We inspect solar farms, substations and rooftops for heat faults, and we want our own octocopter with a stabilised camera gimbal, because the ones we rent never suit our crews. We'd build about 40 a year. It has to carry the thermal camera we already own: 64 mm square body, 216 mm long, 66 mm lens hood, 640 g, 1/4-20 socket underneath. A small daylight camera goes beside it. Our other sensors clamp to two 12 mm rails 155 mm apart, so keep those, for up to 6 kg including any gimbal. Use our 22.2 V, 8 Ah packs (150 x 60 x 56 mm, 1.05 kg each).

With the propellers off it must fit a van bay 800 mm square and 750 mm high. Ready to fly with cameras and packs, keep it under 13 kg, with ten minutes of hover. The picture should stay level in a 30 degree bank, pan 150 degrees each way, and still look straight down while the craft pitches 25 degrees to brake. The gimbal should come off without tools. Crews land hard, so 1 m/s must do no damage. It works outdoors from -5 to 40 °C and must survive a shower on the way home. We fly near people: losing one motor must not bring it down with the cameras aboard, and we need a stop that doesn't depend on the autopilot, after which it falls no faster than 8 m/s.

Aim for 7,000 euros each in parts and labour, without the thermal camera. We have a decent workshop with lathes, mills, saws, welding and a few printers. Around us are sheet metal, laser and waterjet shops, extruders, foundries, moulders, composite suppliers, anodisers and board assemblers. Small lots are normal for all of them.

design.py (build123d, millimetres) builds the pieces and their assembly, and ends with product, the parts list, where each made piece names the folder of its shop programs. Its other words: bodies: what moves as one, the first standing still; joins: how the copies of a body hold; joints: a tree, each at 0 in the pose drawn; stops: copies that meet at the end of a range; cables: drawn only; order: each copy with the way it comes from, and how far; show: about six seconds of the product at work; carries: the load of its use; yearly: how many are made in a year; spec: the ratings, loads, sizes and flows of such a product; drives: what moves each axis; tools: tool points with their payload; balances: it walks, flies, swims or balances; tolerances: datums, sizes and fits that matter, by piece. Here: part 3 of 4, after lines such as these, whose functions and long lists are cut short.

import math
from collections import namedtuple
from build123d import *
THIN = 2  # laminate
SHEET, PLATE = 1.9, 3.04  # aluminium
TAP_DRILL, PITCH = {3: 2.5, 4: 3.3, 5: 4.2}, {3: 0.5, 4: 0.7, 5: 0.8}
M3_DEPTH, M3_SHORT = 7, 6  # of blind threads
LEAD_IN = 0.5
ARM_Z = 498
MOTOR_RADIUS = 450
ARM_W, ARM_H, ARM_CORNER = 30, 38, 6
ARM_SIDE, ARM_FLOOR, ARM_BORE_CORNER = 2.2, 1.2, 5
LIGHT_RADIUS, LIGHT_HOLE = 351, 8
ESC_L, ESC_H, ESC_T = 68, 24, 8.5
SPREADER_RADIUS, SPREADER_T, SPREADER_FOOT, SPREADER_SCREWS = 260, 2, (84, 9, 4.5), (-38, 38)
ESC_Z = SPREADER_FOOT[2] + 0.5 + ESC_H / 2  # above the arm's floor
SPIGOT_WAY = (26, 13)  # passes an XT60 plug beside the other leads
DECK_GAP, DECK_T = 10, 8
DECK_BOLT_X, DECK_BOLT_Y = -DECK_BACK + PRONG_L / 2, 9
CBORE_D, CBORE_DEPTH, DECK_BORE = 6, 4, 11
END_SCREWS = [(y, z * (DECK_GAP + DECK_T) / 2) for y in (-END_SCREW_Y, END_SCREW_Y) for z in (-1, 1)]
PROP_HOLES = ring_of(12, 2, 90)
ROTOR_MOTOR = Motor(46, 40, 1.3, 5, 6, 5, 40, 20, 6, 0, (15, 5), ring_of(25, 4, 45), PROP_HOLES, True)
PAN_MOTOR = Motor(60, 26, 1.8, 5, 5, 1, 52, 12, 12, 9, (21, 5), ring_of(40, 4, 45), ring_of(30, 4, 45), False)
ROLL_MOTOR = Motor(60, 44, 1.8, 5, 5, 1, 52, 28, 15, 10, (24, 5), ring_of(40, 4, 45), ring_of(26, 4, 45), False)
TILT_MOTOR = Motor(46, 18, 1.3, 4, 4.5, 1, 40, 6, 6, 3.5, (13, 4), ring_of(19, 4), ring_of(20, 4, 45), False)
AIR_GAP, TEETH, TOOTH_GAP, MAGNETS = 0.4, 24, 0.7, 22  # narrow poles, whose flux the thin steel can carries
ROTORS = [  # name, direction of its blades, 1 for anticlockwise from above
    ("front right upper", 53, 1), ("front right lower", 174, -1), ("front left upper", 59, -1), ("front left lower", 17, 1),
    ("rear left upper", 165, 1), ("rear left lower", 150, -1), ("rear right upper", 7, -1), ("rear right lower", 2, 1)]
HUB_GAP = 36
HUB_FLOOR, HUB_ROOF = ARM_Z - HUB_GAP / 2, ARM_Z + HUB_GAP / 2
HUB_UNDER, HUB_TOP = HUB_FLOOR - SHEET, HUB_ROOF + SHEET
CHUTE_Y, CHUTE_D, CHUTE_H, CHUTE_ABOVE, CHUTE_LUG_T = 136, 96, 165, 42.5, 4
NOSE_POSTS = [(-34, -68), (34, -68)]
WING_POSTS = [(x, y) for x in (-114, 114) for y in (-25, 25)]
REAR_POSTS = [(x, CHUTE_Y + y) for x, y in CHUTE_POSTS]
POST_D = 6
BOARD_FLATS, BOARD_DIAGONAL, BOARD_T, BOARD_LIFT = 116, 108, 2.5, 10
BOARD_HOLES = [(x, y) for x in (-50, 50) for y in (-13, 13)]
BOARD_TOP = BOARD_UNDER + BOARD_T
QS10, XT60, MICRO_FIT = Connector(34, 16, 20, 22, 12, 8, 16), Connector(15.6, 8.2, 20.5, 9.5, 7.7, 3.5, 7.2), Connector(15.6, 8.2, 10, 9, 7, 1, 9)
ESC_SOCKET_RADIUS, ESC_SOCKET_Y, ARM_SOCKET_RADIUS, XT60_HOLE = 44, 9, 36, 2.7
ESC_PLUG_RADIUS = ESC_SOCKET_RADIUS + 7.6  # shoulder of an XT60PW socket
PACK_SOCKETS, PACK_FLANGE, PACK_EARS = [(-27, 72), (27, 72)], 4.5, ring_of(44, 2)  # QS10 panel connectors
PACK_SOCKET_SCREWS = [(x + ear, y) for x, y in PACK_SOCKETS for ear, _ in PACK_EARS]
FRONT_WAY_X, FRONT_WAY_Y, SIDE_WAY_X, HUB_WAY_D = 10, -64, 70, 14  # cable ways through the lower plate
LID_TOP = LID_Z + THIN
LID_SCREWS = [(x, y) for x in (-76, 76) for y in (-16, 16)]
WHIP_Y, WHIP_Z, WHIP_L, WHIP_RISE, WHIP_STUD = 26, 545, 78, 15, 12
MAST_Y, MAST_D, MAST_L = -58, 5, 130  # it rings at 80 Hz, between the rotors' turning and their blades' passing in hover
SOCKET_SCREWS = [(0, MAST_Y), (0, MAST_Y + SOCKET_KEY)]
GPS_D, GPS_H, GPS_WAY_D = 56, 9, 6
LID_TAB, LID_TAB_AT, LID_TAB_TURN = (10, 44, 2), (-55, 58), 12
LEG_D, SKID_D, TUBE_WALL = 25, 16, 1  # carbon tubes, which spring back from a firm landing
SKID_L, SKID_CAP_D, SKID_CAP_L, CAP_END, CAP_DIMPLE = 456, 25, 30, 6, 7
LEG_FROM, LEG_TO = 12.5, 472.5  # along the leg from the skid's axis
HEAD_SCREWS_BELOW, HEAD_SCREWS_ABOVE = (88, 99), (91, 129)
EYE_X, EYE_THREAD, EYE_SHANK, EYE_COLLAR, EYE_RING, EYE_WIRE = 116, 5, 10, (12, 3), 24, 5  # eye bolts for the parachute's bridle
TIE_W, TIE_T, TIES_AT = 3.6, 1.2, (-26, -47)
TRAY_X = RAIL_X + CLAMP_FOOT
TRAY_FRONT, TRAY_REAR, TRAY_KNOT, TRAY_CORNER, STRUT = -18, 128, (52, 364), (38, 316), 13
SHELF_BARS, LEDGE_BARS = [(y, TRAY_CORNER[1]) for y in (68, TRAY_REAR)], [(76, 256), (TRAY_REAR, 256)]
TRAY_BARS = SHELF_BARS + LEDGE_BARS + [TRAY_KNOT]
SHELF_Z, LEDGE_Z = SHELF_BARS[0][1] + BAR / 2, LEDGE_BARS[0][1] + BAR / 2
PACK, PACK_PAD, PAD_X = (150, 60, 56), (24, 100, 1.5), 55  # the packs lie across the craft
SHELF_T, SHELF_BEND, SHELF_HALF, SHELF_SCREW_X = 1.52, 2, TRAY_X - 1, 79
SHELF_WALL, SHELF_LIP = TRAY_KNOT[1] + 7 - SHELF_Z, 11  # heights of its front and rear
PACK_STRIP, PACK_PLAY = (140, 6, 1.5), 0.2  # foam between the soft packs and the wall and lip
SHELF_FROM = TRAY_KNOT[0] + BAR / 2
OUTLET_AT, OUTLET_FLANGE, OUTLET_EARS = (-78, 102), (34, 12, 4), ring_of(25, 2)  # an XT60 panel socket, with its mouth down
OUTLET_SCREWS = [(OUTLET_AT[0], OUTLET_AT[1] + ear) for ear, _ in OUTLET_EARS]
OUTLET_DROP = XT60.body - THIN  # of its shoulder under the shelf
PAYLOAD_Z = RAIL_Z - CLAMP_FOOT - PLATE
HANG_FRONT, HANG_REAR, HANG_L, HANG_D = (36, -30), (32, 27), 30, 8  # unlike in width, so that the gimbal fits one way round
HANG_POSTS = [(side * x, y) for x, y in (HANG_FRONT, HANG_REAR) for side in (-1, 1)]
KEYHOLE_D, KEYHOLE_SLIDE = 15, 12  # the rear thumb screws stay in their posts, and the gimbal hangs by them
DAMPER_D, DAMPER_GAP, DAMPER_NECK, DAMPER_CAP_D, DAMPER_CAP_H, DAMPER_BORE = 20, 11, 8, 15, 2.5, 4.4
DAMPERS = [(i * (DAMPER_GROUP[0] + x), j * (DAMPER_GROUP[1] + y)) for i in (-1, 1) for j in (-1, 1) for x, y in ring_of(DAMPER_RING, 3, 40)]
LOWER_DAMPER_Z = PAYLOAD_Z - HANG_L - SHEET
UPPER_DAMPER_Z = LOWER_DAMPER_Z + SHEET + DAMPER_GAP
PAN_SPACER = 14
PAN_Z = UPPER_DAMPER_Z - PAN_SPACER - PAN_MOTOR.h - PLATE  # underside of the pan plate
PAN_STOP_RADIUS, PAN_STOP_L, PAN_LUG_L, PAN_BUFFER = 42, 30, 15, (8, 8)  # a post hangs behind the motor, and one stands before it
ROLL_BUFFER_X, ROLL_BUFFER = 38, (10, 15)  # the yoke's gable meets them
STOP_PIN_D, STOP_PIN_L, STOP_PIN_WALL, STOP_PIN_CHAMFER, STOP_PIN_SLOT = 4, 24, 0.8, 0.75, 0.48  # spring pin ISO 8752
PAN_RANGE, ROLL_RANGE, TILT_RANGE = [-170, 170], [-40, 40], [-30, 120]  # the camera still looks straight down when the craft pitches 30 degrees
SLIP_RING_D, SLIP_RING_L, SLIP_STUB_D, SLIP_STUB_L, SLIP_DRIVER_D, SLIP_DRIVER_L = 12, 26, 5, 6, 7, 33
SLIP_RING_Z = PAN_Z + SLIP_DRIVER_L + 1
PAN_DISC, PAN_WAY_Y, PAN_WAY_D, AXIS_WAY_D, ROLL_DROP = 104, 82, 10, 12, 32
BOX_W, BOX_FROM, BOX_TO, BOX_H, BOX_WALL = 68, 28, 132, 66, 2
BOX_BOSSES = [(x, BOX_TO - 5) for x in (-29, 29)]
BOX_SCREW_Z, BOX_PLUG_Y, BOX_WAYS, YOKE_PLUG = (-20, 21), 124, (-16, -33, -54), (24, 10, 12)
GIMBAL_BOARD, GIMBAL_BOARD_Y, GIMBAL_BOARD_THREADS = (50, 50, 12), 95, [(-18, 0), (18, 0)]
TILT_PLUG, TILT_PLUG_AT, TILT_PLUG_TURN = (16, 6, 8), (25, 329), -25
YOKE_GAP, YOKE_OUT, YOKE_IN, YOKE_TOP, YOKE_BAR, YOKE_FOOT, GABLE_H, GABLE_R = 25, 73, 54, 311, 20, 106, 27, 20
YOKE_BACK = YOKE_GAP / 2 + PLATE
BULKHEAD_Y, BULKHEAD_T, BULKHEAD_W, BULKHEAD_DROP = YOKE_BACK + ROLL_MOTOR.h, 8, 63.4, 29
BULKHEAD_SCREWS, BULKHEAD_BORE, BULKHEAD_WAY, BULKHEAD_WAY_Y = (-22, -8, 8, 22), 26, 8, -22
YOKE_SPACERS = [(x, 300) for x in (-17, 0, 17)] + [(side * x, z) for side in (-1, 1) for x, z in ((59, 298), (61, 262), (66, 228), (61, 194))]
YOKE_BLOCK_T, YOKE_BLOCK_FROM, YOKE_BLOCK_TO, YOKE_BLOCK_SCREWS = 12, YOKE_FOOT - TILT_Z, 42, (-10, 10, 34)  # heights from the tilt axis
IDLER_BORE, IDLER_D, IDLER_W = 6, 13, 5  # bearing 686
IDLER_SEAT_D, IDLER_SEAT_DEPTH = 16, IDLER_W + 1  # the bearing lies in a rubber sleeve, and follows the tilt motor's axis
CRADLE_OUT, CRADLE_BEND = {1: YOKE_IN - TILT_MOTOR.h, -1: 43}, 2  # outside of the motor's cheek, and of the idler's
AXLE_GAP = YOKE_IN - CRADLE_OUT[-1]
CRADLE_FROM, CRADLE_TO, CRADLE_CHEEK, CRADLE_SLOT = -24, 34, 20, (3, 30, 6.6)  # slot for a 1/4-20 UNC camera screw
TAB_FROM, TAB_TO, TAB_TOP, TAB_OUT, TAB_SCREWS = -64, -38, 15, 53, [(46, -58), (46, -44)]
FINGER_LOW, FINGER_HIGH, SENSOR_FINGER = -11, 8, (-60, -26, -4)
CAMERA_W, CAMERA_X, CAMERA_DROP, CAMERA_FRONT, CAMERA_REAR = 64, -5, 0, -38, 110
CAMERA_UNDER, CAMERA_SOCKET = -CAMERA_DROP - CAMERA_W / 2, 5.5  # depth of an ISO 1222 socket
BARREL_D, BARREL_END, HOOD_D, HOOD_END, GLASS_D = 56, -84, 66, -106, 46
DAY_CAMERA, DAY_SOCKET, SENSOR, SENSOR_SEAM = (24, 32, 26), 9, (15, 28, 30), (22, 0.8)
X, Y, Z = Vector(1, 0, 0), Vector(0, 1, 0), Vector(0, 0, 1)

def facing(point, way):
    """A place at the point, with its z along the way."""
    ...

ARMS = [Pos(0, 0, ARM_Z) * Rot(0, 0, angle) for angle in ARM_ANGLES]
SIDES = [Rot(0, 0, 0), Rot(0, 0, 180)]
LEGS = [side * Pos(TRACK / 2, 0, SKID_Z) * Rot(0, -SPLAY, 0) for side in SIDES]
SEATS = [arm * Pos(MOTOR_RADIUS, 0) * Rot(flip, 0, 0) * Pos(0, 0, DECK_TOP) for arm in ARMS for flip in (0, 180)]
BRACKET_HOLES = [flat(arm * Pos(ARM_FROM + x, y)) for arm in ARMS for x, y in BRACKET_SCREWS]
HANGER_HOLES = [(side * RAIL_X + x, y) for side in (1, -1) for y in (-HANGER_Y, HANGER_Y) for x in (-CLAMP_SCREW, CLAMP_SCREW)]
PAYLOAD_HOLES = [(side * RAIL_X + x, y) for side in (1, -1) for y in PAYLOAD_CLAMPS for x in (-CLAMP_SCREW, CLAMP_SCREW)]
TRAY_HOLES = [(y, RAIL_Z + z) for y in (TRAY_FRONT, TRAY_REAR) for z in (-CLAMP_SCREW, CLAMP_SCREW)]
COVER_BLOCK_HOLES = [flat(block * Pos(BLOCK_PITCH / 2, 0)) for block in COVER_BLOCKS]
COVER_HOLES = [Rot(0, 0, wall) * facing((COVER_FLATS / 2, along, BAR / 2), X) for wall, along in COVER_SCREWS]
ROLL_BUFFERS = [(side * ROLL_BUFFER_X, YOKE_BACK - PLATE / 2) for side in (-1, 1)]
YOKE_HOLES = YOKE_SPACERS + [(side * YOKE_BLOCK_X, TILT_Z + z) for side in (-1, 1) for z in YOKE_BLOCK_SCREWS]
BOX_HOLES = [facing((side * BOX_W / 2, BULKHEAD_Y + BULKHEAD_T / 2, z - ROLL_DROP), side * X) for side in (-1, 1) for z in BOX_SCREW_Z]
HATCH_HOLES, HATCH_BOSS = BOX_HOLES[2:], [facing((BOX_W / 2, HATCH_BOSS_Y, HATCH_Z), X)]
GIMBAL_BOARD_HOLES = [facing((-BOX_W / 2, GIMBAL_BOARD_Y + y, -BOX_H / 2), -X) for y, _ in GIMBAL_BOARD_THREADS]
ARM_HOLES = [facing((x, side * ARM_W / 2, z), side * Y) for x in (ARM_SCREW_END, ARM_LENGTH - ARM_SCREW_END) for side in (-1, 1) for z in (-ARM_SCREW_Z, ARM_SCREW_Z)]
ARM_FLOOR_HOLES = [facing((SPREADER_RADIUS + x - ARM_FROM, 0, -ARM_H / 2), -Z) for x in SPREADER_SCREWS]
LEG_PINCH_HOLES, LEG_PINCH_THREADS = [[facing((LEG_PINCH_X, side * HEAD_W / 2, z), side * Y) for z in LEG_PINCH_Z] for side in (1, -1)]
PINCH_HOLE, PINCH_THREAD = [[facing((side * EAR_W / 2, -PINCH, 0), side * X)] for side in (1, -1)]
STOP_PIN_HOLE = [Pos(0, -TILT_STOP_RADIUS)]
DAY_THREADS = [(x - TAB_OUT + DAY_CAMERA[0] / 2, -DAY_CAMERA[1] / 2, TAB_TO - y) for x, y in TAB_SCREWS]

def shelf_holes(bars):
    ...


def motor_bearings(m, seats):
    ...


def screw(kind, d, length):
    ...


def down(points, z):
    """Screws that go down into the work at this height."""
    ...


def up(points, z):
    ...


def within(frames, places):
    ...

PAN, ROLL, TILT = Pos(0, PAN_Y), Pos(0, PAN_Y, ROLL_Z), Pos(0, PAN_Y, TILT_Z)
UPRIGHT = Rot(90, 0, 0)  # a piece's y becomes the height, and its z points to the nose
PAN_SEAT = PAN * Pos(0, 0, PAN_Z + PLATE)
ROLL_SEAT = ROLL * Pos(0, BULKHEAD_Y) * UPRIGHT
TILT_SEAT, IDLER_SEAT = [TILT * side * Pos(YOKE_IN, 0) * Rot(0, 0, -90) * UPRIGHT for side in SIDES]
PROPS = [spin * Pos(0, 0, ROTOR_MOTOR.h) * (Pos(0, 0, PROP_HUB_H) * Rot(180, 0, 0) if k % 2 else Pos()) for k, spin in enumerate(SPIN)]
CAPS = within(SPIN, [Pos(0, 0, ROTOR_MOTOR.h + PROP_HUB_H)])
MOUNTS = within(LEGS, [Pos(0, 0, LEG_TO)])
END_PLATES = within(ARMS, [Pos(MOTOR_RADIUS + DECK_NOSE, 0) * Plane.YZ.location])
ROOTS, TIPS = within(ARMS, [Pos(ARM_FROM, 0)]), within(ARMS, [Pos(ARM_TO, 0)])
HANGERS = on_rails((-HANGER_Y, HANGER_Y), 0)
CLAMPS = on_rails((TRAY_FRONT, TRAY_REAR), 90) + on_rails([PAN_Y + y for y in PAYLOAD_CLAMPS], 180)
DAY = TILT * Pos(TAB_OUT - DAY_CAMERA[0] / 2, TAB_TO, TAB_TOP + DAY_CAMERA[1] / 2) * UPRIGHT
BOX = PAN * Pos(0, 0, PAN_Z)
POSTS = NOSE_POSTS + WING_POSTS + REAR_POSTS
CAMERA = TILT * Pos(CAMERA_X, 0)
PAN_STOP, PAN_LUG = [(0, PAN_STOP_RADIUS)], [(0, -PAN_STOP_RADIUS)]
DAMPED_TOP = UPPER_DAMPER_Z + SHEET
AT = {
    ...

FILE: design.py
    "Payload plate": [PAN * Pos(0, 0, PAYLOAD_Z)],
    "Gimbal standoff": within([PAN], down(HANG_POSTS, PAYLOAD_Z - HANG_L)),
    "Upper damper plate": [PAN * Pos(0, 0, UPPER_DAMPER_Z)],
    "Damper": within([PAN], down(DAMPERS, UPPER_DAMPER_Z - DAMPER_GAP / 2)),
    "Lower damper plate": [PAN * Pos(0, 0, LOWER_DAMPER_Z)],
    "Pan spacer": within([PAN], down(PAN_MOTOR.bell_holes, UPPER_DAMPER_Z - PAN_SPACER)),
    "Pan stop post": within([PAN], down(PAN_STOP, UPPER_DAMPER_Z - PAN_STOP_L)),
    "Pan stop lug": within([BOX], down(PAN_LUG, PLATE)),
    "Pan stop sleeve": within([BOX], down(PAN_LUG, PLATE + PAN_LUG_L - PAN_BUFFER[1])),
    "Pan motor base": [PAN_SEAT],
    "Pan motor stator": [PAN_SEAT],
    "Pan motor bearing": motor_bearings(PAN_MOTOR, [PAN_SEAT]),
    "Pan motor bell": [PAN_SEAT],
    "Slip ring": [PAN * Pos(0, 0, SLIP_RING_Z)],
    "Slip ring rotor": [PAN * Pos(0, 0, SLIP_RING_Z)],
    "Slip ring driver": [BOX],
    "Roll motor base": [ROLL_SEAT],
    "Roll motor stator": [ROLL_SEAT],
    "Roll motor bearing": motor_bearings(ROLL_MOTOR, [ROLL_SEAT]),
    "Roll motor bell": [ROLL_SEAT],
    "Roll buffer": within([BOX], down(ROLL_BUFFERS, 0)),
    "Pan plate": [BOX],
    "Roll bulkhead": [ROLL_SEAT],
    "Gimbal box": [BOX],
    "Box hatch": [BOX * Plane.YZ.offset(BOX_W / 2).location],
    "Gimbal controller": [BOX * Pos(BOX_WALL - BOX_W / 2, GIMBAL_BOARD_Y, -BOX_H / 2) * Plane.YZ.location],
    "Box plug": [BOX * facing((-BOX_W / 2, BOX_PLUG_Y, BOX_WAYS[1]), -X)],
    "Yoke rear plate": [PAN * Pos(0, YOKE_BACK) * UPRIGHT],
    "Yoke front plate": [PAN * Pos(0, -YOKE_GAP / 2) * UPRIGHT],
    "Yoke spacer": [PAN * facing((x, -YOKE_GAP / 2, z), Y) for x, z in YOKE_SPACERS],
    "Yoke plug": [PAN * Pos(-38, YOKE_GAP / 2, YOKE_TOP + 3) * UPRIGHT],
    "Tilt plug": [PAN * Pos(TILT_PLUG_AT[0], YOKE_GAP / 2, TILT_PLUG_AT[1]) * UPRIGHT * Rot(0, 0, TILT_PLUG_TURN)],
    "Tilt motor block": [TILT_SEAT],
    "Idler block": [IDLER_SEAT],
    "Idler sleeve": [IDLER_SEAT * Pos(0, 0, -IDLER_SEAT_DEPTH)],
    "Tilt stop pin": within([IDLER_SEAT * Pos(0, 0, AXLE_GAP + SHEET + LEAD_IN)], STOP_PIN_HOLE),
    "Idler bearing outer ring": [IDLER_SEAT * Pos(0, 0, -IDLER_W)],
    "Idler bearing inner ring": [IDLER_SEAT * Pos(0, 0, -IDLER_W)],
    "Tilt motor base": [TILT_SEAT],
    "Tilt motor stator": [TILT_SEAT],
    "Tilt motor bearing": motor_bearings(TILT_MOTOR, [TILT_SEAT]),
    "Tilt motor bell": [TILT_SEAT],
    "Tilt axle": [TILT * facing((-CRADLE_OUT[-1], 0, 0), -X)],
    "Cradle": [TILT],
    "Thermal camera": [CAMERA],
    "Thermal lens": [CAMERA * facing((0, HOOD_END + 9, -CAMERA_DROP), -Y)],
    "Lens ring": [CAMERA * Pos(0, HOOD_END + 3, -CAMERA_DROP) * UPRIGHT],
    "Daylight camera": [DAY],
    "Daylight lens": [DAY * Pos(0, -3, DAY_CAMERA[2])],
    "Inertial sensor": [TILT * Pos(-CRADLE_OUT[-1] - SENSOR[0] / 2, SENSOR_FINGER[0] + SENSOR[1] / 2, SENSOR_FINGER[2] - SENSOR[2])],
}

Screws = namedtuple("Screws", "kind d length finish places")
BRIGHT, DARK = "stainless steel", "blackened steel"
LOCKED = ", thread lock"
SCREWS = {
    "Arm screw" + LOCKED: Screws("button", 3, 8, BRIGHT, within(ROOTS, ARM_HOLES)),
    "Spreader screw" + LOCKED: Screws("button", 3, 6, DARK, within(ROOTS, ARM_FLOOR_HOLES)),
    "Motor screw" + LOCKED: Screws("cap", 3, 8, DARK, within(SEATS, up(ROTOR_MOTOR.base_holes, CBORE_DEPTH - DECK_T))),
    "Deck bolt" + LOCKED: Screws("cap", 3, 20, DARK, within(SEATS, [Pos(DECK_BOLT_X, DECK_BOLT_Y, -CBORE_DEPTH)])),
    "End plate screw" + LOCKED: Screws("button", 3, 8, BRIGHT, within(END_PLATES, down(END_SCREWS, PLATE))),
    "Propeller screw" + LOCKED: Screws("button", 3, 12, DARK, within(CAPS, down(PROP_HOLES, SHEET))),
    "Hub screw" + LOCKED: Screws("button", 3, 8, BRIGHT, up(BRACKET_HOLES + POSTS, HUB_UNDER) + down(BRACKET_HOLES + NOSE_POSTS + WING_POSTS, HUB_TOP)),
    "Parachute screw" + LOCKED: Screws("button", 3, 12, BRIGHT, down(REAR_POSTS, HUB_TOP + CHUTE_LUG_T)),
    "Leg mount screw" + LOCKED: Screws("button", 5, 12, BRIGHT, within(SIDES, up([(x, 0) for x in HEAD_SCREWS_BELOW], HUB_UNDER))
          + within(SIDES, down([(x, 0) for x in HEAD_SCREWS_ABOVE], HUB_TOP))),
    "Leg pinch screw" + LOCKED: Screws("cap", 4, 16, DARK, within(MOUNTS, LEG_PINCH_HOLES)),
    "Socket screw" + LOCKED: Screws("button", 3, 6, BRIGHT, up(PACK_SOCKET_SCREWS, HUB_UNDER)),
    "Board screw" + LOCKED: Screws("button", 3, 6, BRIGHT, up(BOARD_HOLES, HUB_UNDER) + down(BOARD_HOLES, BOARD_TOP)),
    "Block screw" + LOCKED: Screws("button", 3, 8, BRIGHT, up(COVER_BLOCK_HOLES + SOCKET_SCREWS, HUB_ROOF)),
    "Cover screw" + LOCKED: Screws("button", 3, 8, BRIGHT, within([Pos(0, 0, HUB_TOP)], COVER_HOLES)),
    "Lid screw": Screws("pan", 2.9, 9.5, DARK, down(LID_SCREWS, LID_TOP)),
    "Hanger screw" + LOCKED: Screws("button", 3, 8, BRIGHT, down(HANGER_HOLES, HUB_FLOOR)),
    "Pinch screw" + LOCKED: Screws("cap", 3, 16, DARK, within(HANGERS + CLAMPS, PINCH_HOLE)),
    "Tray screw" + LOCKED: Screws("button", 3, 8, DARK, [facing((side * (TRAY_X + PLATE), y, z), side * X) for group in (TRAY_BARS, TRAY_HOLES)
          for side in (1, -1) for y, z in group]),
    "Shelf screw" + LOCKED: Screws("button", 3, 8, DARK, down(shelf_holes(SHELF_BARS), SHELF_Z + SHELF_T)
          + [facing((x, SHELF_FROM + SHELF_T, TRAY_KNOT[1]), Y) for x in (-SHELF_SCREW_X, SHELF_SCREW_X)] + down(shelf_holes(LEDGE_BARS), LEDGE_Z + THIN)),
    "Outlet screw" + LOCKED: Screws("button", 3, 6, DARK, down(OUTLET_SCREWS, LEDGE_Z + THIN)),
    "Payload screw" + LOCKED: Screws("button", 3, 8, DARK, within([PAN], up(PAYLOAD_HOLES, PAYLOAD_Z))),
    "Thumb screw": Screws("thumb", 4, 10, "white plastic", within([PAN], down(HANG_POSTS, PAYLOAD_Z + PLATE))),
    "Standoff screw" + LOCKED: Screws("button", 4, 10, BRIGHT, within([PAN], up(HANG_POSTS, LOWER_DAMPER_Z))),
    "Pan bell screw" + LOCKED: Screws("button", 3, 20, BRIGHT, within([PAN], down(PAN_MOTOR.bell_holes, DAMPED_TOP))),
    "Pan stop screw" + LOCKED: Screws("button", 3, 8, DARK, within([PAN], down(PAN_STOP, DAMPED_TOP) + up(PAN_LUG, PAN_Z))),
    "Buffer screw" + LOCKED: Screws("button", 4, 8, DARK, within([BOX], down(ROLL_BUFFERS, PLATE))),
    "Pan plate screw" + LOCKED: Screws("button", 3, 8, BRIGHT, within([BOX], up(PAN_MOTOR.base_holes, 0)
          + down([(x, BULKHEAD_Y + BULKHEAD_T / 2) for x in BULKHEAD_SCREWS], PLATE))),
    "Roll base screw" + LOCKED: Screws("button", 3, 12, BRIGHT, within([ROLL_SEAT], up(ROLL_MOTOR.base_holes, -BULKHEAD_T))),
    "Box screw" + LOCKED: Screws("button", 3, 6, BRIGHT, within([BOX], BOX_HOLES[:2] + GIMBAL_BOARD_HOLES)),
    "Hatch screw" + LOCKED: Screws("button", 3, 8, BRIGHT, within([BOX * Pos(THIN, 0)], HATCH_HOLES)),
    "Hatch end screw": Screws("pan", 2.9, 9.5, DARK, within([BOX * Pos(THIN, 0)], HATCH_BOSS)),
    "Box roof screw": Screws("pan", 2.9, 9.5, DARK, within([BOX], down(BOX_BOSSES, PLATE))),
    "Roll bell screw" + LOCKED: Screws("button", 3, 8, DARK, within([ROLL_SEAT], down(ROLL_MOTOR.bell_holes, ROLL_MOTOR.h + PLATE))),
    "Yoke screw" + LOCKED: Screws("button", 3, 8, BRIGHT, [PAN * facing((x, y, z), way) for y, way in ((YOKE_BACK, Y), (-YOKE_GAP / 2 - THIN, -Y)) for x, z in YOKE_HOLES]),
    "Tilt base screw" + LOCKED: Screws("button", 3, 16, DARK, within([TILT_SEAT], up(TILT_MOTOR.base_holes, -YOKE_BLOCK_T))),

    "Cradle screw" + LOCKED: Screws("button", 3, 6, BRIGHT, within([TILT_SEAT], down(TILT_MOTOR.bell_holes, TILT_MOTOR.h + SHEET))
          + [TILT * facing((SHEET - CRADLE_OUT[-1], 0, 0), X)] + within([TILT], up(TAB_SCREWS, TAB_TOP - SHEET))),
    "Camera screw" + LOCKED: Screws("button", 6.35, 6.35, BRIGHT, [CAMERA * facing((0, CRADLE_SLOT[0], CAMERA_UNDER - SHEET), -Z)]),
}
AT.update({name: screws.places for name, screws in SCREWS.items()})


def copies(name, piece):
    return [place * piece for place in AT[name]]


def screws(name):
    name = name if name in SCREWS else name + LOCKED
    return copies(name, screw(*SCREWS[name][:3]))


# ---- The product


def names(piece, pick=slice(None)):
    piece = piece if piece in AT else piece + LOCKED
    return [f"{piece}-{n}" for n in range(1, len(AT[piece]) + 1)][pick]


def every(*pieces):
    return [name for piece in pieces for name in names(piece)]


def share(piece, k, of):
    """The copies of a piece that belong to the k-th of several like groups."""
    each = len(names(piece)) // of
    return names(piece, slice(k * each, (k + 1) * each))


def place_of(name):
    piece, _, n = name.rpartition("-")
    return AT[piece][int(n) - 1]


def axis_of(place):
    return [round(v, 6) for v in place.z_axis.direction]


def made(folder, material, finish):
    return {"folder": folder, "material": material, "finish": finish}


def bought(name, material, finish, grams, threads=()):
    return {"bought": name, "material": material, "finish": finish, "grams": grams, **({"threads": list(threads)} if threads else {})}


def thread(start, end, d=3, pitch=0.5, male=False):
    return {"male": male, "d": d, "pitch": pitch, "from": list(start), "to": list(end)}


def motor_pieces(prefix, name, m, grams):
    base, stator, bearing, bell = grams
    name += f", {TEETH} slots and {MAGNETS} poles"
    return {
        f"{prefix} base": bought(name, "aluminium 7075", BLACK, base, [thread((x, y, 0), (x, y, m.base)) for x, y in m.base_holes]),
        f"{prefix} stator": bought(name, "copper on silicon steel", "copper", stator),
        f"{prefix} bearing": bought(name, "bearing steel", "steel", bearing),
        f"{prefix} bell": bought(name, "aluminium, steel and magnets", "#141416 paint", bell, [thread((x, y, m.h), (x, y, m.h - m.lid)) for x, y in m.bell_holes]),
    }


def standoff(d, length, outside, finish, grams):
    return bought(f"aluminium round standoff M{d} x {length}, threaded, outside {outside}", "aluminium", finish, grams, [thread((0, 0, 0), (0, 0, length), d, PITCH[d])])


def screw_piece(s):
    standard = {"button": "ISO7380 M", "cap": "ISO4762 M", "pan": "TAPPING "}
    if s.kind == "thumb":
        return bought(f"thumb screw M{s.d} x {s.length}, steel shank with locking patch, nylon head", "steel and PA6", s.finish, 2.5,
            [thread((0, 0, 0), (0, 0, -s.length), 4, 0.7, True)])
    if s.d == 6.35:
        return bought("camera screw 1/4-20 UNC x 1/4, button head", "stainless steel", s.finish, 3, [thread((0, 0, 0), (0, 0, -s.length), 6.35, 1.27, True)])
    return {"bought": f"{standard[s.kind]}{s.d}x{s.length}", "finish": s.finish}


LAMINATE, ALLOY, TUBE = "phenolic laminate", "aluminium 6061-T6", "aluminium 6063-T6"
SOFT_SHEET, STAINLESS, WIRE = "aluminium 5052-H32", "stainless steel 303", "stainless spring steel 301"
STRONG_SHEET = "aluminium 7075-T6"
CARBON, BLACK, RED, SILVER = "#24252b plastic", "#1b1b1e anodised aluminium", "#b3202f anodised aluminium", "aluminium"
NYLON, RUBBER, BLUE = "#202124 plastic", "black rubber", "#2440a0 plastic"
THERMAL = "thermal camera 640 x 480 with germanium lens, 12 V 4 W"
DAYLIGHT = "daylight video camera with lens, 12 V 1 W"
VIDEO_LINK = "video transmitter 5.8 GHz with antenna, 12 V 4 W"
PARACHUTE = "parachute for 17 kg, canopy 2.1 m, in its spring launcher, with bridle"
CAPSULE = f"capsule slip ring {SLIP_RING_D} x {SLIP_RING_L}, 18 gold rings of 1.5 A"
PIECES = {
    "Lower hub plate": made("lower_hub_plate", ALLOY, BLACK),
    "Upper hub plate": made("upper_hub_plate", ALLOY, BLACK),
    "Nose fairing": made("nose_fairing", "PA12", NYLON),
    "Root bracket": made("root_bracket", ALLOY, RED),
    "Arm": made("arm", TUBE, "#2a2c36 anodised aluminium"),
    "Front tip plug": made("tip_plug", ALLOY, RED),
    "Rear tip plug": made("tip_plug", ALLOY, SILVER),
    "Front motor deck": made("motor_deck", ALLOY, RED),
    "Rear motor deck": made("motor_deck", ALLOY, SILVER),
    "Front end plate": made("end_plate", ALLOY, RED),
    "Rear end plate": made("end_plate", ALLOY, SILVER),
    "Heat spreader": made("heat_spreader", ALLOY, SILVER),
    "Light board": made("light_board", "FR4", "white plastic"),
    "Green light lens": made("light_lens", "resin", "clear green"),
    "Red light lens": made("light_lens", "resin", "clear red"),
    "White light lens": made("light_lens", "resin", "clear"),
    "Propeller cap": made("propeller_cap", ALLOY, BLACK),
    "Power board": made("power_board", "FR4", "black plastic"),
    "Cover block": made("cover_block", ALLOY, BLACK),
    "Cover": made("cover", "PA12", NYLON),
    "Lid": made("lid", LAMINATE, "#aeb1bf plastic"),
    "Pull foot": made("pull_foot", "PA12", NYLON),
    "Lid pull": made("lid_pull", WIRE, "dark grey steel"),
    "Mast socket": made("mast_socket", ALLOY, BLACK),
    "Controller pad": made("controller_pad", "foam", "grey foam"),
    "Cell pad": made("cell_pad", "foam", "grey foam"),
    "Cable seal": made("cable_seal", "foam", "grey foam"),
    "Leg mount": made("leg_mount", ALLOY, BLACK),
    "Skid tee": made("skid_tee", ALLOY, BLACK),
    "Rail hanger": made("rail_hanger", ALLOY, BLACK),
    "Rail clamp": made("rail_clamp", ALLOY, BLACK),
    "Tray side": made("tray_side", ALLOY, "#41424c anodised aluminium"),
    "Tray bar": made("tray_bar", ALLOY, BLACK),
    "Battery shelf": made("battery_shelf", SOFT_SHEET, BLACK),
    "Accessory shelf": made("accessory_shelf", LAMINATE, "#41424c plastic"),
    "Payload plate": made("payload_plate", ALLOY, BLACK),
    "Upper damper plate": made("upper_damper_plate", STRONG_SHEET, BLACK),
    "Lower damper plate": made("lower_damper_plate", ALLOY, BLACK),
    "Pan plate": made("pan_plate", ALLOY, BLACK),
    "Roll bulkhead": made("roll_bulkhead", ALLOY, BLACK),
    "Gimbal box": made("gimbal_box", "PA12", NYLON),
    "Box hatch": made("box_hatch", LAMINATE, CARBON),
    "Yoke rear plate": made("yoke_rear_plate", ALLOY, BLACK),
    "Yoke front plate": made("yoke_front_plate", LAMINATE, CARBON),
    "Tilt motor block": made("tilt_motor_block", ALLOY, BLACK),
    "Idler block": made("idler_block", ALLOY, BLACK),
    "Tilt axle": made("tilt_axle", STAINLESS, "stainless steel"),
    "Cradle": made("cradle", SOFT_SHEET, BLACK),
    **motor_pieces("Rotor motor", "brushless outrunner motor 4020, 330 KV, 22.2 V 45 A", ROTOR_MOTOR, (22, 112, 3.5, 74)),
    **motor_pieces("Pan motor", "brushless gimbal motor 5212, hollow shaft, with magnetic encoder, 22.2 V 3 A", PAN_MOTOR, (32, 105, 6, 76)),
    **motor_pieces("Roll motor", "brushless gimbal motor 5228, hollow shaft, with magnetic encoder, 22.2 V 4.5 A", ROLL_MOTOR, (44, 232, 7, 146)),
    **motor_pieces("Tilt motor", "brushless gimbal motor 4006, hollow shaft, with magnetic encoder, 22.2 V 1.5 A", TILT_MOTOR, (15, 34, 2, 37)),
    "Slip ring": bought(CAPSULE, "ABS and gold-plated brass", "black plastic", 6),
    "Slip ring rotor": bought(CAPSULE, "ABS and gold-plated brass", "black plastic", 2),
    "Slip ring driver": bought(f"polyurethane tube {SLIP_DRIVER_D} x {SLIP_STUB_D} x {SLIP_DRIVER_L}", "TPU", "black plastic", 0.7),
    "Propeller CCW": bought("carbon propeller 20 x 6.2, anticlockwise", "carbon fibre", "#45464c plastic", 44),
    "Propeller CW": bought("carbon propeller 20 x 6.2, clockwise", "carbon fibre", "#45464c plastic", 44),
    "Speed controller": bought("brushless speed controller 22.2 V 50 A, with current telemetry, which brakes its motor when its signal ends", "FR4 in heat-shrink", "black plastic", 34),
    "Controller socket": bought("XT60PW-F board connector, 60 A peak", "PA6 and brass", "yellow plastic", 3.5),
    "Controller plug": bought("XT60 plug, male, 60 A peak", "PA6 and brass", "yellow plastic", 3),
    "Hub standoff": standoff(3, HUB_GAP, POST_D, SILVER, 2.1),
    "Yoke spacer": bought("aluminium round spacer M3 x 25, threaded, outside 6", "aluminium", "#4a4c5a paint", 1.5, [thread((0, 0, 0), (0, 0, YOKE_GAP))]),
    "Gimbal standoff": standoff(4, HANG_L, HANG_D, SILVER, 3.2),
    "Board standoff": standoff(3, BOARD_LIFT, POST_D, SILVER, 0.6),
    "Pan stop post": standoff(3, PAN_STOP_L, POST_D, BLACK, 1.8),
    "Pan stop lug": standoff(3, PAN_LUG_L, POST_D, BLACK, 0.9),
    "Pan stop sleeve": bought(f"rubber sleeve {POST_D} x {PAN_BUFFER[0]} x {PAN_BUFFER[1]}", "rubber EPDM", RUBBER, 0.3),
    "Pan spacer": bought(f"aluminium spacer sleeve for M3, {POST_D} x {PAN_SPACER}", "aluminium", BLACK, 0.8),
    "Roll buffer": bought(f"rubber buffer {ROLL_BUFFER[0]} x {ROLL_BUFFER[1]}, tapped M4", "rubber NR", RUBBER, 2.5, [thread((0, 0, 0), (0, 0, -M3_SHORT), 4, PITCH[4])]),
    "Idler sleeve": bought(f"rubber bearing sleeve {IDLER_D} x {IDLER_SEAT_D} x {IDLER_SEAT_DEPTH}", "rubber NBR", RUBBER, 0.5),
    "Tilt stop pin": bought(f"slotted spring pin ISO 8752 {STOP_PIN_D} x {STOP_PIN_L}, heavy duty, 11.24 kN", "spring steel", DARK, 1.4),
    "Battery": bought("lithium polymer battery 6S 22.2 V 8 Ah 25C, with protection and thermistor", "lithium cells in heat-shrink", "#33353f plastic", 1050),
    "Battery strap": {**bought("hook-and-loop battery strap 20 x 500", "nylon webbing fabric", "black fabric", 9), "flexible": True},
    "Battery pad": bought("self-adhesive anti-slip battery pad 100 x 24 x 1.5", "silicone", RUBBER, 4),
    "Shelf strip": bought("self-adhesive foam strip {} x {} x {}".format(*PACK_STRIP), "EPDM foam", RUBBER, 0.3),
    "Battery socket": bought("QS10 panel connector with two M3 nuts, male, 180 A", "PA6 and brass", "black plastic", 24,
          [thread((x, y, QS10.hood / 2), (x, y, QS10.hood / 2 + PACK_FLANGE)) for x, y in PACK_EARS]),
    "Battery plug": bought("QS10-S anti-spark plug, female, 180 A", "PA6 and brass", "black plastic", 22),
    "Gimbal socket": bought("Micro-Fit 3.0 board header, 8 pins, 8.5 A a pin", "PA6 and brass", "black plastic", 1.5),
    "Gimbal plug": bought("Micro-Fit 3.0 latching receptacle, 8 pins, 8.5 A a pin", "PA6 and brass", "black plastic", 2),
    "Payload outlet": bought("XT60 panel socket with two M3 nuts, female, 30 A", "PA6 and brass", "#c07a20 plastic", 6,
          [thread((x, y, -OUTLET_DROP), (x, y, OUTLET_FLANGE[2] - OUTLET_DROP)) for x, y in OUTLET_EARS]),
    "Flight controller": bought("flight controller with inertial unit and barometer, 5 V 2.5 W", "cased board", "#d0d3d8 plastic", 45),
    "Mast": bought(f"pultruded carbon rod {MAST_D} x {MAST_L}", "carbon fibre", CARBON, 4),
    "Satellite antenna": bought("satellite receiver with antenna and compass, 5 V 0.5 W", "ASA", NYLON, 28),
    "Telemetry radio": bought("telemetry radio module 868 MHz, 5 V 2 W", "cased board", "#6f7fc0 plastic", 30),
    "Whip antenna": bought("whip antenna 868 MHz with bulkhead stud", "TPE and brass", "black plastic", 12, [thread((0, 0, 0), (WHIP_STUD, 0, 0), 6, 0.75, True)]),
    "Hub grommet": bought(f"cable grommet for a {HUB_WAY_D} mm hole", "rubber EPDM", RUBBER, 0.6),
    "Cover grommet": bought(f"cable grommet for a {GPS_WAY_D} mm hole", "rubber EPDM", RUBBER, 0.2),
    "Lid tab": bought(f"webbing pull tab {LID_TAB[0]} x {LID_TAB[1]}, self-adhesive", "nylon webbing fabric", "black fabric", 0.6),
    "Pan plate grommet": bought(f"cable grommet for a {PAN_WAY_D} mm hole", "rubber EPDM", RUBBER, 0.4),
    "Bulkhead grommet": bought(f"cable bush for an {BULKHEAD_WAY} mm hole", "rubber EPDM", RUBBER, 0.3),
    "Axis bush": bought(f"cable bush for a {AXIS_WAY_D} mm hole", "rubber EPDM", RUBBER, 0.3),
    "Antenna washer": {"bought": "ISO7089 M6"},
    "Antenna nut": {"bought": "ISO4035 M6x0.75"},
    "Control receiver": bought("radio control receiver 2.4 GHz, 5 V 0.5 W", "cased board", "black plastic", 25),
    "Flight terminator": bought("flight termination unit with its own receiver, run loop and delayed parachute release that arms itself at take-off and disarms after landing, 7.4 to 12 V 0.5 W",
          "cased board", "black plastic", 35),
    "Box tie": {**bought(f"cable tie {TIE_W} x 250", "PA6", "black plastic", 0.9), "flexible": True},
    "Terminator cell": bought("lithium polymer battery 2S 7.4 V 0.7 Ah, with protection and thermistor", "lithium cells in foil", "silver plastic", 32),
    "Video transmitter": bought(VIDEO_LINK, "cased board", "#2c2e33 plastic", 24),
    "Video antenna": bought(VIDEO_LINK, "ASA", "white plastic", 12),
    "Parachute": bought(PARACHUTE, "nylon canopy in a composite tube", "black plastic", 625),
    "Parachute cap": bought(PARACHUTE, "ASA", "#aeb1bf plastic", 15),
    "Eye bolt" + LOCKED: bought(f"eye bolt M{EYE_THREAD} x {EYE_SHANK} with collar", "stainless steel", DARK, 13, [thread((0, 0, 0), (0, 0, -EYE_SHANK), EYE_THREAD, PITCH[EYE_THREAD], True)]),
    "Leg": bought(f"roll-wrapped carbon tube {LEG_D} x {LEG_D - 2 * TUBE_WALL} x {LEG_TO - LEG_FROM:.0f}", "carbon fibre", CARBON, 54),
    "Skid": bought(f"roll-wrapped carbon tube {SKID_D} x {SKID_D - 2 * TUBE_WALL} x {SKID_L}", "carbon fibre", CARBON, 33),
    "Skid cap": bought("rubber end cap for 16 mm tube", "rubber EPDM", RUBBER, 9),
    "Rail": bought("carbon payload rail 12 x 9 x 310", "carbon fibre", CARBON, 24),
    "Rail cap": bought("rubber end bumper for 12 mm tube", "rubber EPDM", RUBBER, 10),
    "Damper": bought(f"gimbal damping ball {DAMPER_D} mm, 600 g in compression", "silicone", "#1f3fd0 rubber", 3.4),
    "Gimbal controller": bought("three-axis brushless gimbal controller with encoder inputs and video switch, 22.2 V 5 A a motor", "cased board", "#3a3d45 plastic",
          35, [thread((x, y, 0), (x, y, 6)) for x, y in GIMBAL_BOARD_THREADS]),
    "Inertial sensor": bought("gimbal inertial sensor in its case, 5 V", "cased board", "black plastic", 12),
    "Box plug": bought("video and signal plug with panel socket", "PVC and brass", BLUE, 6),
    "Yoke plug": bought("video and signal in-line connector", "PVC and brass", BLUE, 4),
    "Tilt plug": bought("motor and encoder in-line connector, 3 A", "PA6 and brass", "red plastic", 1.5),
    "Thermal camera": bought(THERMAL, "aluminium", "#2b2d34 paint", 590,
          [thread((0, CRADLE_SLOT[0], CAMERA_UNDER), (0, CRADLE_SLOT[0], CAMERA_UNDER + CAMERA_SOCKET), 6.35, 1.27)]),
    "Thermal lens": bought(THERMAL, "germanium glass", "#a8506e paint", 45),
    "Lens ring": bought(THERMAL, "aluminium", SILVER, 3),
    "Daylight camera": bought(DAYLIGHT, "aluminium", BLACK, 30, [thread((x, y, z), (x, y + M3_SHORT, z)) for x, y, z in DAY_THREADS]),
    "Daylight lens": bought(DAYLIGHT, "glass", "#2a35a8 paint", 2),
    "Idler bearing outer ring": {"bought": "BEARING 686"},
    "Idler bearing inner ring": {"bought": "BEARING 686"},
    **{name: screw_piece(s) for name, s in SCREWS.items()},
}

ROTOR_NAMES = [f"{name} rotor" for name, _, _ in ROTORS]
BLADES = [next(name for name in every("Propeller CCW", "Propeller CW") if place_of(name) is place) for place in PROPS]
TIP_PLUGS, DECKS, ENDS = [every(f"Front {piece}", f"Rear {piece}") for piece in ("tip plug", "motor deck", "end plate")]
LENSES = every("Green light lens", "Red light lens", "White light lens")


def motor(prefix, k, of):
    """Base, stator, bearings and bell of one motor."""
    return [name for part in ("base", "stator", "bearing", "bell") for name in share(f"{prefix} {part}", k, of)]


PAN_DRIVE, ROLL_DRIVE, TILT_DRIVE = [motor(f"{axis} motor", 0, 1) for axis in ("Pan", "Roll", "Tilt")]
BODIES = {
    "frame": ["Lower hub plate-1"],
    **{name: share("Rotor motor bell", k, 8) + [BLADES[k]] + share("Propeller cap", k, 8) + share("Propeller screw", k, 8) for k, name in enumerate(ROTOR_NAMES)},
    "pan stage": PAN_DRIVE[:-1] + ROLL_DRIVE[:-1] + share("Pan stop screw", 1, 2) + every("Pan plate", "Pan plate grommet", "Pan stop lug", "Pan stop sleeve",
          "Slip ring rotor", "Slip ring driver", "Roll buffer", "Buffer screw", "Roll bulkhead", "Bulkhead grommet", "Gimbal box", "Box hatch", "Gimbal controller",
          "Box plug", "Pan plate screw", "Roll base screw", "Box screw", "Box roof screw", "Hatch screw", "Hatch end screw"),
    "yoke": ROLL_DRIVE[-1:] + TILT_DRIVE[:-1] + every("Yoke rear plate", "Axis bush", "Yoke front plate", "Yoke spacer", "Yoke plug", "Tilt plug", "Yoke screw",
          "Roll bell screw", "Tilt motor block", "Idler block", "Idler sleeve", "Idler bearing outer ring", "Tilt stop pin", "Tilt base screw"),
    "cradle": TILT_DRIVE[-1:] + every("Cradle", "Tilt axle", "Idler bearing inner ring", "Thermal camera", "Thermal lens", "Lens ring", "Daylight camera",
          "Daylight lens", "Inertial sensor", "Cradle screw", "Camera screw"),
}
JOINTS = [
    *[{"name": name, "type": "hinge", "on": "frame", "moves": name, "at": seat.position, "axis": [0, 0, rotor[2]]} for name, seat, rotor in zip(ROTOR_NAMES, SEATS, ROTORS)],
    {"name": "pan", "type": "hinge", "on": "frame", "moves": "pan stage", "at": PAN_SEAT.position, "axis": Z, "range": PAN_RANGE},
    {"name": "roll", "type": "hinge", "on": "pan stage", "moves": "yoke", "at": ROLL.position, "axis": Y, "range": ROLL_RANGE},
    {"name": "tilt", "type": "hinge", "on": "yoke", "moves": "cradle", "at": TILT.position, "axis": X, "range": TILT_RANGE},
]
STOPS = [
    *[{"joint": "pan", "at": end, "between": ["Pan stop sleeve-1", "Pan stop post-1"]} for end in PAN_RANGE],
    *[{"joint": "roll", "at": end, "between": ["Yoke rear plate-1", buffer]} for end, buffer in zip(ROLL_RANGE, reversed(names("Roll buffer")))],
    *[{"joint": "tilt", "at": end, "between": ["Cradle-1", "Tilt stop pin-1"]} for end in TILT_RANGE],
]
DRIVES = [  # all direct, and none has a holding brake; 5500 rpm at the rotors
    *[{"joint": name, "by": share("Rotor motor stator", k, 8) + share("Rotor motor bell", k, 8), "rated": 0.6, "peak": 1.2, "speed": 33000, "brake": False}
          for k, name in enumerate(ROTOR_NAMES)],
    {"joint": "pan", "by": [PAN_DRIVE[-1], PAN_DRIVE[1]], "rated": 0.6, "peak": 1.2, "speed": 120, "brake": False},
    {"joint": "roll", "by": [ROLL_DRIVE[1], ROLL_DRIVE[-1]], "rated": 1.5, "peak": 2.7, "speed": 120, "brake": False},
    {"joint": "tilt", "by": [TILT_DRIVE[1], TILT_DRIVE[-1]], "rated": 0.25, "peak": 0.4, "speed": 120, "brake": False},
]


def paired(pieces, hosts, how):
    """Joins the pieces, in equal shares, to their hosts."""
    return [[piece, hosts[k * len(hosts) // len(pieces)], how] for k, piece in enumerate(pieces)]


JOINS = [
    *paired(names("Root bracket"), names("Arm"), "glue"),  # epoxy, besides the four screws
    *paired(TIP_PLUGS, names("Arm"), "glue"),  # retaining compound against fretting, which hot air frees
    *paired(names("Speed controller"), names("Heat spreader"), "glue"),  # thermal tape
    *[join for pieces in (names("Light board"), LENSES) for join in paired(pieces, names("Arm"), "glue")],  # silicone, which a blade cuts
    *paired(every("Controller socket", "Gimbal socket"), names("Power board"), "solder"),
    *paired(every("Battery plug", "Controller plug"), every("Battery socket", "Controller socket"), "press"),  # held by sprung contacts, and pulled by hand
    ["Gimbal plug-1", "Gimbal socket-1", "snap"],
    *paired(every("Controller pad", "Cell pad", "Cable seal", "Telemetry radio"), names("Upper hub plate"), "glue"),  # double-sided tape
    *paired(every("Flight terminator", "Control receiver"), names("Leg mount"), "glue"),  # foam tape
    *[join for held in (every("Flight terminator", "Control receiver"), names("Leg mount")) for join in paired(names("Box tie"), held, "tie")],
    ["Video transmitter-1", "Lower hub plate-1", "glue"],  # thermal tape
    *paired(every("Flight controller", "Terminator cell"), every("Controller pad", "Cell pad"), "glue"),  # double-sided tape
    ["Inertial sensor-1", "Cradle-1", "glue"],  # foam tape
    *paired(every("Battery pad", "Shelf strip"), names("Battery shelf"), "glue"),  # their adhesive faces
    *paired(names("Leg mount"), names("Leg"), "clamp"),
    *paired(names("Leg"), names("Skid tee"), "glue"),
    *paired(names("Skid"), names("Skid tee"), "glue"),
    *paired(names("Skid cap"), names("Skid"), "press"),  # rubber, stretched over the tube
    *paired(names("Rail cap"), names("Rail"), "press"),  # rubber, stretched over the tube
    *[join for pieces in (names("Rail hanger"), share("Rail clamp", 0, 2), share("Rail clamp", 1, 2)) for join in paired(pieces, names("Rail"), "clamp")],
    *[[damper, plate, "snap"] for damper in names("Damper") for plate in every("Upper damper plate", "Lower damper plate")],  # buttoned through
    *[join for held in (names("Battery"), names("Battery shelf")) for join in paired(names("Battery strap"), held, "tie")],  # hook and loop
    *paired(names("Hub grommet")[:-1], names("Lower hub plate"), "snap"),
    [names("Hub grommet")[-1], "Upper damper plate-1", "snap"],
    ["Cover grommet-1", "Cover-1", "snap"],
    ["Pan plate grommet-1", "Pan plate-1", "snap"],
    *paired(every("Bulkhead grommet", "Slip ring driver", "Axis bush"), every("Roll bulkhead", "Pan plate", "Yoke rear plate"), "glue"),
    ["Slip ring-1", names("Hub grommet")[-1], "press"],
    ["Slip ring rotor-1", "Slip ring driver-1", "press"],
    *[["Mast-1", end, "glue"] for end in every("Satellite antenna", "Mast socket")],  # epoxy, with the compass's arrow in line with the socket's two screws
    ["Lid tab-1", "Lid-1", "glue"],
    ["Pull foot-1", "Lid-1", "glue"],
    ["Lid pull-1", "Pull foot-1", "glue"],
    ["Box plug-1", "Gimbal box-1", "glue"],  # its socket is bonded in
    *paired(every("Yoke plug", "Tilt plug"), names("Yoke rear plate"), "glue"),  # foam tape
    *paired(every("Thermal lens", "Lens ring"), names("Thermal camera"), "glue"),  # fitted by the camera's maker
    ["Daylight lens-1", "Daylight camera-1", "glue"],  # fitted by the camera's maker
    *[["Idler sleeve-1", piece, "press"] for piece in every("Idler block", "Idler bearing outer ring")],
    ["Tilt stop pin-1", "Idler block-1", "press"],
    ["Pan stop sleeve-1", "Pan stop lug-1", "press"],
    ["Idler bearing inner ring-1", "Tilt axle-1", "glue"],  # retaining compound
]


def put(what, way=None, travel=40):
    """One step: a list of copies, or all copies of a piece, or an @group."""
    what = what if isinstance(what, list) else [what] if what.startswith("@") else names(what)
    return {"put": what, "from": [round(v, 6) for v in way], "travel": travel} if way else {"put": what}


def led(what, *moves):
    """A step whose way has several straight moves, from its place outward."""
    return {**put(what), "path": [list(move) for move in moves]}


def fit(what, travel=45):
    """Steps for screws and caps, each of which comes along its own axis."""
    what, ways = what if isinstance(what, list) else names(what), {}
    for name in what:
        ways.setdefault(tuple(axis_of(place_of(name))), []).append(name)
    return [put(alike, way, travel) for way, alike in ways.items()]


def group(name, *steps):
    return {"group": name, "steps": list(steps)}


def screwed(piece, way, its_screws, travel=40):
    """A piece that one hand holds while the other drives its screws."""
    return [put(piece if piece.startswith("@") else [piece], way, travel), *fit(its_screws, 20)]


def arm_steps(k):
    """The controllers go in from the tip with their plugs on, and come out again that way."""
    out, across, title = ARMS[k].x_axis.direction, ARMS[k].y_axis.direction, ROTORS[2 * k][0].rsplit(" ", 1)[0]
    left, right = share("Speed controller", k, 4)
    drives = [group(f"{ROTORS[n][0]} drive", put([DECKS[n]]), put(motor("Rotor motor", n, 8), way, 60), *fit(share("Motor screw", n, 8)))
        for n, way in ((2 * k, Z), (2 * k + 1, -Z))]
    return [
        *drives,
        group(f"{title} controllers", put(share("Heat spreader", k, 4)), put([left], across), put([right], -across)),
        group(f"{title} arm",
              put(share("Arm", k, 4)), *screwed(names("Root bracket")[k], -out, share("Arm screw", 2 * k, 8)),
              *screwed(f"@{title} controllers", out, share("Spreader screw", k, 4), 190),
              *screwed(TIP_PLUGS[k], out, share("Arm screw", 2 * k + 1, 8)),
              put(f"@{drives[0]['group']}", Z), put(f"@{drives[1]['group']}", -Z), *fit(share("Deck bolt", k, 4), 60),
              put([ENDS[k]], out), *fit(share("End plate screw", k, 4)),
              put(share("Light board", k, 4), -Z), put([LENSES[k]], -Z)),
        *screwed(f"@{title} arm", out, names("Hub screw")[4 * k:4 * k + 4], 60),
    ]


def leg_steps(k):
    along = LEGS[k].z_axis.direction
    return [
        group(f"leg {k + 1}", put(share("Skid tee", k, 2)), put(share("Skid", k, 2), Y, 270), *fit(share("Skid cap", k, 2)), put(share("Leg", k, 2), along)),
        put(f"@leg {k + 1}", -along, 70),
    ]


UNDERSIDE = len(BRACKET_HOLES + POSTS)
ORDER = [
    put("Lower hub plate"), put(names("Hub grommet")[:-1], Z),
    *[step for post, its in zip(every("Hub standoff", "Board standoff"), names("Hub screw")[len(BRACKET_HOLES):UNDERSIDE] + share("Board screw", 0, 2))
          for step in screwed(post, Z, [its])],
    *[step for k, socket in enumerate(names("Battery socket")) for step in screwed(socket, Z, share("Socket screw", k, 2))],
    *[step for k, way in enumerate((X, -X)) for step in screwed(names("Leg mount")[k], way, share("Leg mount screw", k, 4), 80)],
    *[step for k in (0, 2, 1, 3) for step in arm_steps(k)],
    put(every("Video transmitter", "Video antenna"), -Z),
    group("battery deck", put("Battery shelf"), *[step for k, (bar, way) in enumerate(((0, -Z), (1, -Z), (4, -Y)))
          for step in screwed(names("Tray bar")[bar], way, share("Shelf screw", k, 5))], *fit("Shelf strip"), put("Battery pad", Z)),
    group("accessory deck", put("Accessory shelf"), *[step for bar in (2, 3) for step in screwed(names("Tray bar")[bar], -Z, share("Shelf screw", bar + 1, 5))],
          *screwed("Payload outlet-1", -Z, "Outlet screw")),
    group("tray",
          put(names("Tray side")[1:]), put("@battery deck", X), put("@accessory deck", X), put(names("Tray side")[:1], X),
          put(names("Rail clamp")[0:2], -X, 20), put(names("Rail clamp")[2:4], X, 20), *fit("Tray screw", 20)),
    group("payload carrier", put("Payload plate"), put(share("Rail clamp", 1, 2), Z), *fit("Payload screw")),
    group("rails",
          put("@tray"), put(names("Rail hanger")[1::2], Z), put("Rail", Y, 330), put(names("Rail hanger")[0::2], -Y, 130), put("@payload carrier", -Y, 110),
          *fit(names("Pinch screw")[len(HANGERS):], 20), *fit("Rail cap")),
    put("@rails", -Z, 60), *fit("Hanger screw"), *fit(names("Pinch screw")[:len(HANGERS)]),
    group("board", put("Power board"), put("Controller socket", Z), put("Gimbal socket", -Z)),
    *screwed("@board", Z, share("Board screw", 1, 2)),
    *[led(share("Controller plug", k, 4), 9 * arm.x_axis.direction, 40 * Z) for k, arm in enumerate(ARMS)], put("Nose fairing", Z),
    *[put([box], -leg.z_axis.direction, 60) for box, leg in zip(every("Flight terminator", "Control receiver"), LEGS)],
    {"put": names("Box tie"), "in_place": "tied"},
    group("mast", put("Mast socket"), put("Mast", Z), put("Satellite antenna", Z)),
    group("upper deck", put("Upper hub plate"), put("Cover block", Z), put("@mast", Z), *fit("Block screw")),
    put("@upper deck", Z), *fit(names("Hub screw")[UNDERSIDE:] + share("Leg mount screw", 1, 2)), *fit("Eye bolt"),
    put(every("Controller pad", "Cell pad", "Cable seal", "Telemetry radio"), Z), put(every("Flight controller", "Terminator cell"), Z),
    group("cover", put("Cover"), *fit("Cover grommet", 15), put("Whip antenna", -X), put("Antenna washer", X, 20), put("Antenna nut", X, 20)),
    led("@cover", 40 * Z, -35 * Y, 150 * Z), *fit("Cover screw", 15),
    put(every("Parachute", "Parachute cap"), Z, 170), *fit("Parachute screw"),
    group("lid", put("Lid"), put(every("Pull foot", "Lid tab"), Z), put("Lid pull", Z)),
    led("@lid", 32 * Y, 30 * Z, -220 * X), *fit("Lid screw"),
    *[step for k in range(2) for step in leg_steps(k)], *fit("Leg pinch screw", 20),
    group("idler", put("Idler block"), put(every("Idler sleeve", "Tilt stop pin"), X), put(every("Idler bearing outer ring", "Idler bearing inner ring"), X)),
    group("cradle",
          put("Cradle"), put(TILT_DRIVE, X), put("Tilt axle", -X), *fit(names("Cradle screw")[:-2], 15),
          put("Tilt motor block", X), *fit("Tilt base screw"), put("@idler", -X),
          put(every("Daylight camera", "Daylight lens"), Z), *fit(names("Cradle screw")[-2:])),
    group("yoke",
          put("Yoke rear plate"), put(every("Yoke spacer", "Yoke plug", "Tilt plug", "Axis bush"), -Y), put("@cradle", -Y, 160),
          put("Yoke front plate", -Y, 120), *fit("Yoke screw", 20), put("Inertial sensor", -X)),
    group("roll drive", put("Roll bulkhead"), put("Bulkhead grommet", Y), put(ROLL_DRIVE, -Y, 60), *fit("Roll base screw")),
    group("box", put("Gimbal box"), put("Box plug", -X)),
    group("damped mount",
          put("Lower damper plate"), *[step for post, its in zip(names("Gimbal standoff"), names("Standoff screw")) for step in screwed(post, Z, [its])],
          put("Damper", Z), put("Upper damper plate", Z), put(names("Hub grommet")[-1:], Z), *screwed("Pan stop post-1", -Z, share("Pan stop screw", 0, 2))),
    group("gimbal",
          put("Pan plate"), put(every("Pan plate grommet", "Slip ring driver"), Z), put(PAN_DRIVE, Z), *fit(share("Pan plate screw", 0, 2)),
          *screwed("Pan stop lug-1", Z, share("Pan stop screw", 1, 2)), put("Pan stop sleeve", Z), put("Roll buffer", -Z), *fit("Buffer screw"),
          put("@roll drive", -Z, 70), *fit(share("Pan plate screw", 1, 2)),
          put("@yoke", -Y, 200), *fit("Roll bell screw"),
          put("@box", -Z, 80), *fit(share("Box screw", 0, 2) + names("Box roof screw")),
          *screwed("Gimbal controller-1", X, share("Box screw", 1, 2), 80), *screwed("Box hatch-1", X, every("Hatch screw", "Hatch end screw")),
          put("Pan spacer", Z), put("@damped mount", Z), *fit("Pan bell screw"), put(every("Slip ring", "Slip ring rotor"), Z), *fit(share("Thumb screw", 1, 2))),
    led("@gimbal", KEYHOLE_SLIDE * Y, -25 * Z, -260 * Y), *fit(share("Thumb screw", 0, 2), 20), led("Gimbal plug", -34 * Z, -200 * Y),
    put(every("Thermal camera", "Thermal lens", "Lens ring"), -Y, 220), *fit("Camera screw"),
    *[led([pack], (SHELF_LIP - PACK_PAD[2]) * Z, 170 * Y) for pack in names("Battery")],
    {"put": names("Battery strap"), "in_place": "tied"},  # threaded through the shelf and closed by hook and loop
    # Plugged in for the tests without propellers, and pulled again while these are fitted
    *[led([plug], -45 * Z, 200 * way) for plug, way in zip(names("Battery plug"), (-X, X))],
    *[step for k, blade in enumerate(BLADES) for step in (put([blade], -Z if k % 2 else Z), *fit(share("Propeller cap", k, 8)), *fit(share("Propeller screw", k, 8)))],
]


def cable(d, finish, *stretches):
    """A cable through stretches of (body, frame, points); at each point it follows the circle through that and its neighbours."""
    points = [(body, (frame * Pos(*point)).position) for body, frame, way in stretches for point in way]
    chords = [b - a for (_, a), (_, b) in zip(points, points[1:])]
    heading = lambda k: sum((chord / chord.dot(chord) for chord in chords[max(k - 1, 0):k + 1]), Vector()).normalized()
    return {"d": d, "finish": finish, "through": [[body, [round(v, 2) for v in point], [round(v, 3) for v in heading(k)]] for k, (body, point) in enumerate(points)]}


def fixed(*way):
    return "frame", Pos(), way


def bent(start, ahead, aside, radius, angle, count=3):
    """Points of an arc that leaves the start along ahead and turns toward aside."""
    return [start + (ahead * math.sin(a) + aside * (1 - math.cos(a))) * radius for a in (math.radians(angle) * k / count for k in range(count + 1))]


def arm_cables(k):
    pad_z, pin_z, plug_end = BOARD_TOP - ARM_Z, BOARD_TOP + XT60.t / 2 - ARM_Z, ESC_PLUG_RADIUS + XT60.hood
    inlet, outlet = SPREADER_RADIUS - ESC_L / 2, SPREADER_RADIUS + ESC_L / 2
    esc_y, esc_z, lane, wide = (SPREADER_T + ESC_T) / 2, ARM_FLOOR + ESC_Z - ARM_H / 2, AWG14 / 2 + 0.05, SPIGOT_WAY[1] / 5
    outer, inner = ESC_SOCKET_Y + XT60.pitch / 2, ESC_SOCKET_Y - XT60.pitch / 2
    along = lambda side, *way: ("frame", ARMS[k], [(x, side * y, z) for x, y, z in way])
    leads = []
    for side in (-1, 1):
        first, second = (RED_WIRE, RUBBER)[::side]
        leads.append(cable(AWG14, first, along(side, (plug_end, outer, pin_z), (76, 12.2, -1.7), (86, 7.6, -0.6), (97, 3.6, 0.3), (112, wide, 0.5), (138, wide, 0.5),
            (165, wide, 0.5), (200, esc_y, 3), (inlet, esc_y, 3))))
        leads.append(cable(AWG14, second, along(side, (plug_end, inner, pin_z), (77, 5, -2.2), (88, 3.3, -3.4), (100, wide, -4), (132, wide, -4), (165, wide, -4),
            (200, esc_y, -5), (inlet, esc_y, -5))))
        leads.append(cable(1.4, "white rubber", along(side, (ARM_SOCKET_RADIUS, 2, pad_z), (37, 2, 1), (44, 1.8, 7), (60, 1.4, 7.5), (84, 1, 5.2), (124, 1, 5.2),
            (162, 1, 5.2), (196, esc_y, 8.5), (inlet, esc_y, 8.5))))
        for phase in (-1, 0, 1):
            start, y, z = (side * esc_y, esc_z + 2 * AWG14 * phase), -2 * lane * phase, side * lane
            turn = bent(Vector(MOTOR_RADIUS - 28, y, z), X, side * Z, BEND * AWG14, 90)
            leads.append(cable(AWG14, RUBBER, ("frame", ARMS[k], [(outlet, *start), (outlet + 10, *start), (368, y, z), (392, y, z), (415, y, z), *turn, turn[-1] + side * Z * 6.5])))
    leads.append(cable(1, RUBBER, along(1, (ARM_SOCKET_RADIUS, 0, pad_z), (37, 0, 0), (44, 0, 4.5), (62, 0, 4.5), (69, 0, 1.5), (76, 0, -5.5), (90, 0, -9), (130, 0, -9), (162, 0, -9),
        (190, 5, -13.5), (212, 6.5, -14.8), (260, 6.5, -14.8), (305, 6.5, -14.8), (332, 2, -12.5), (346, 0.3, -13), (LIGHT_RADIUS, 0, -ARM_H / 2))))
    return leads
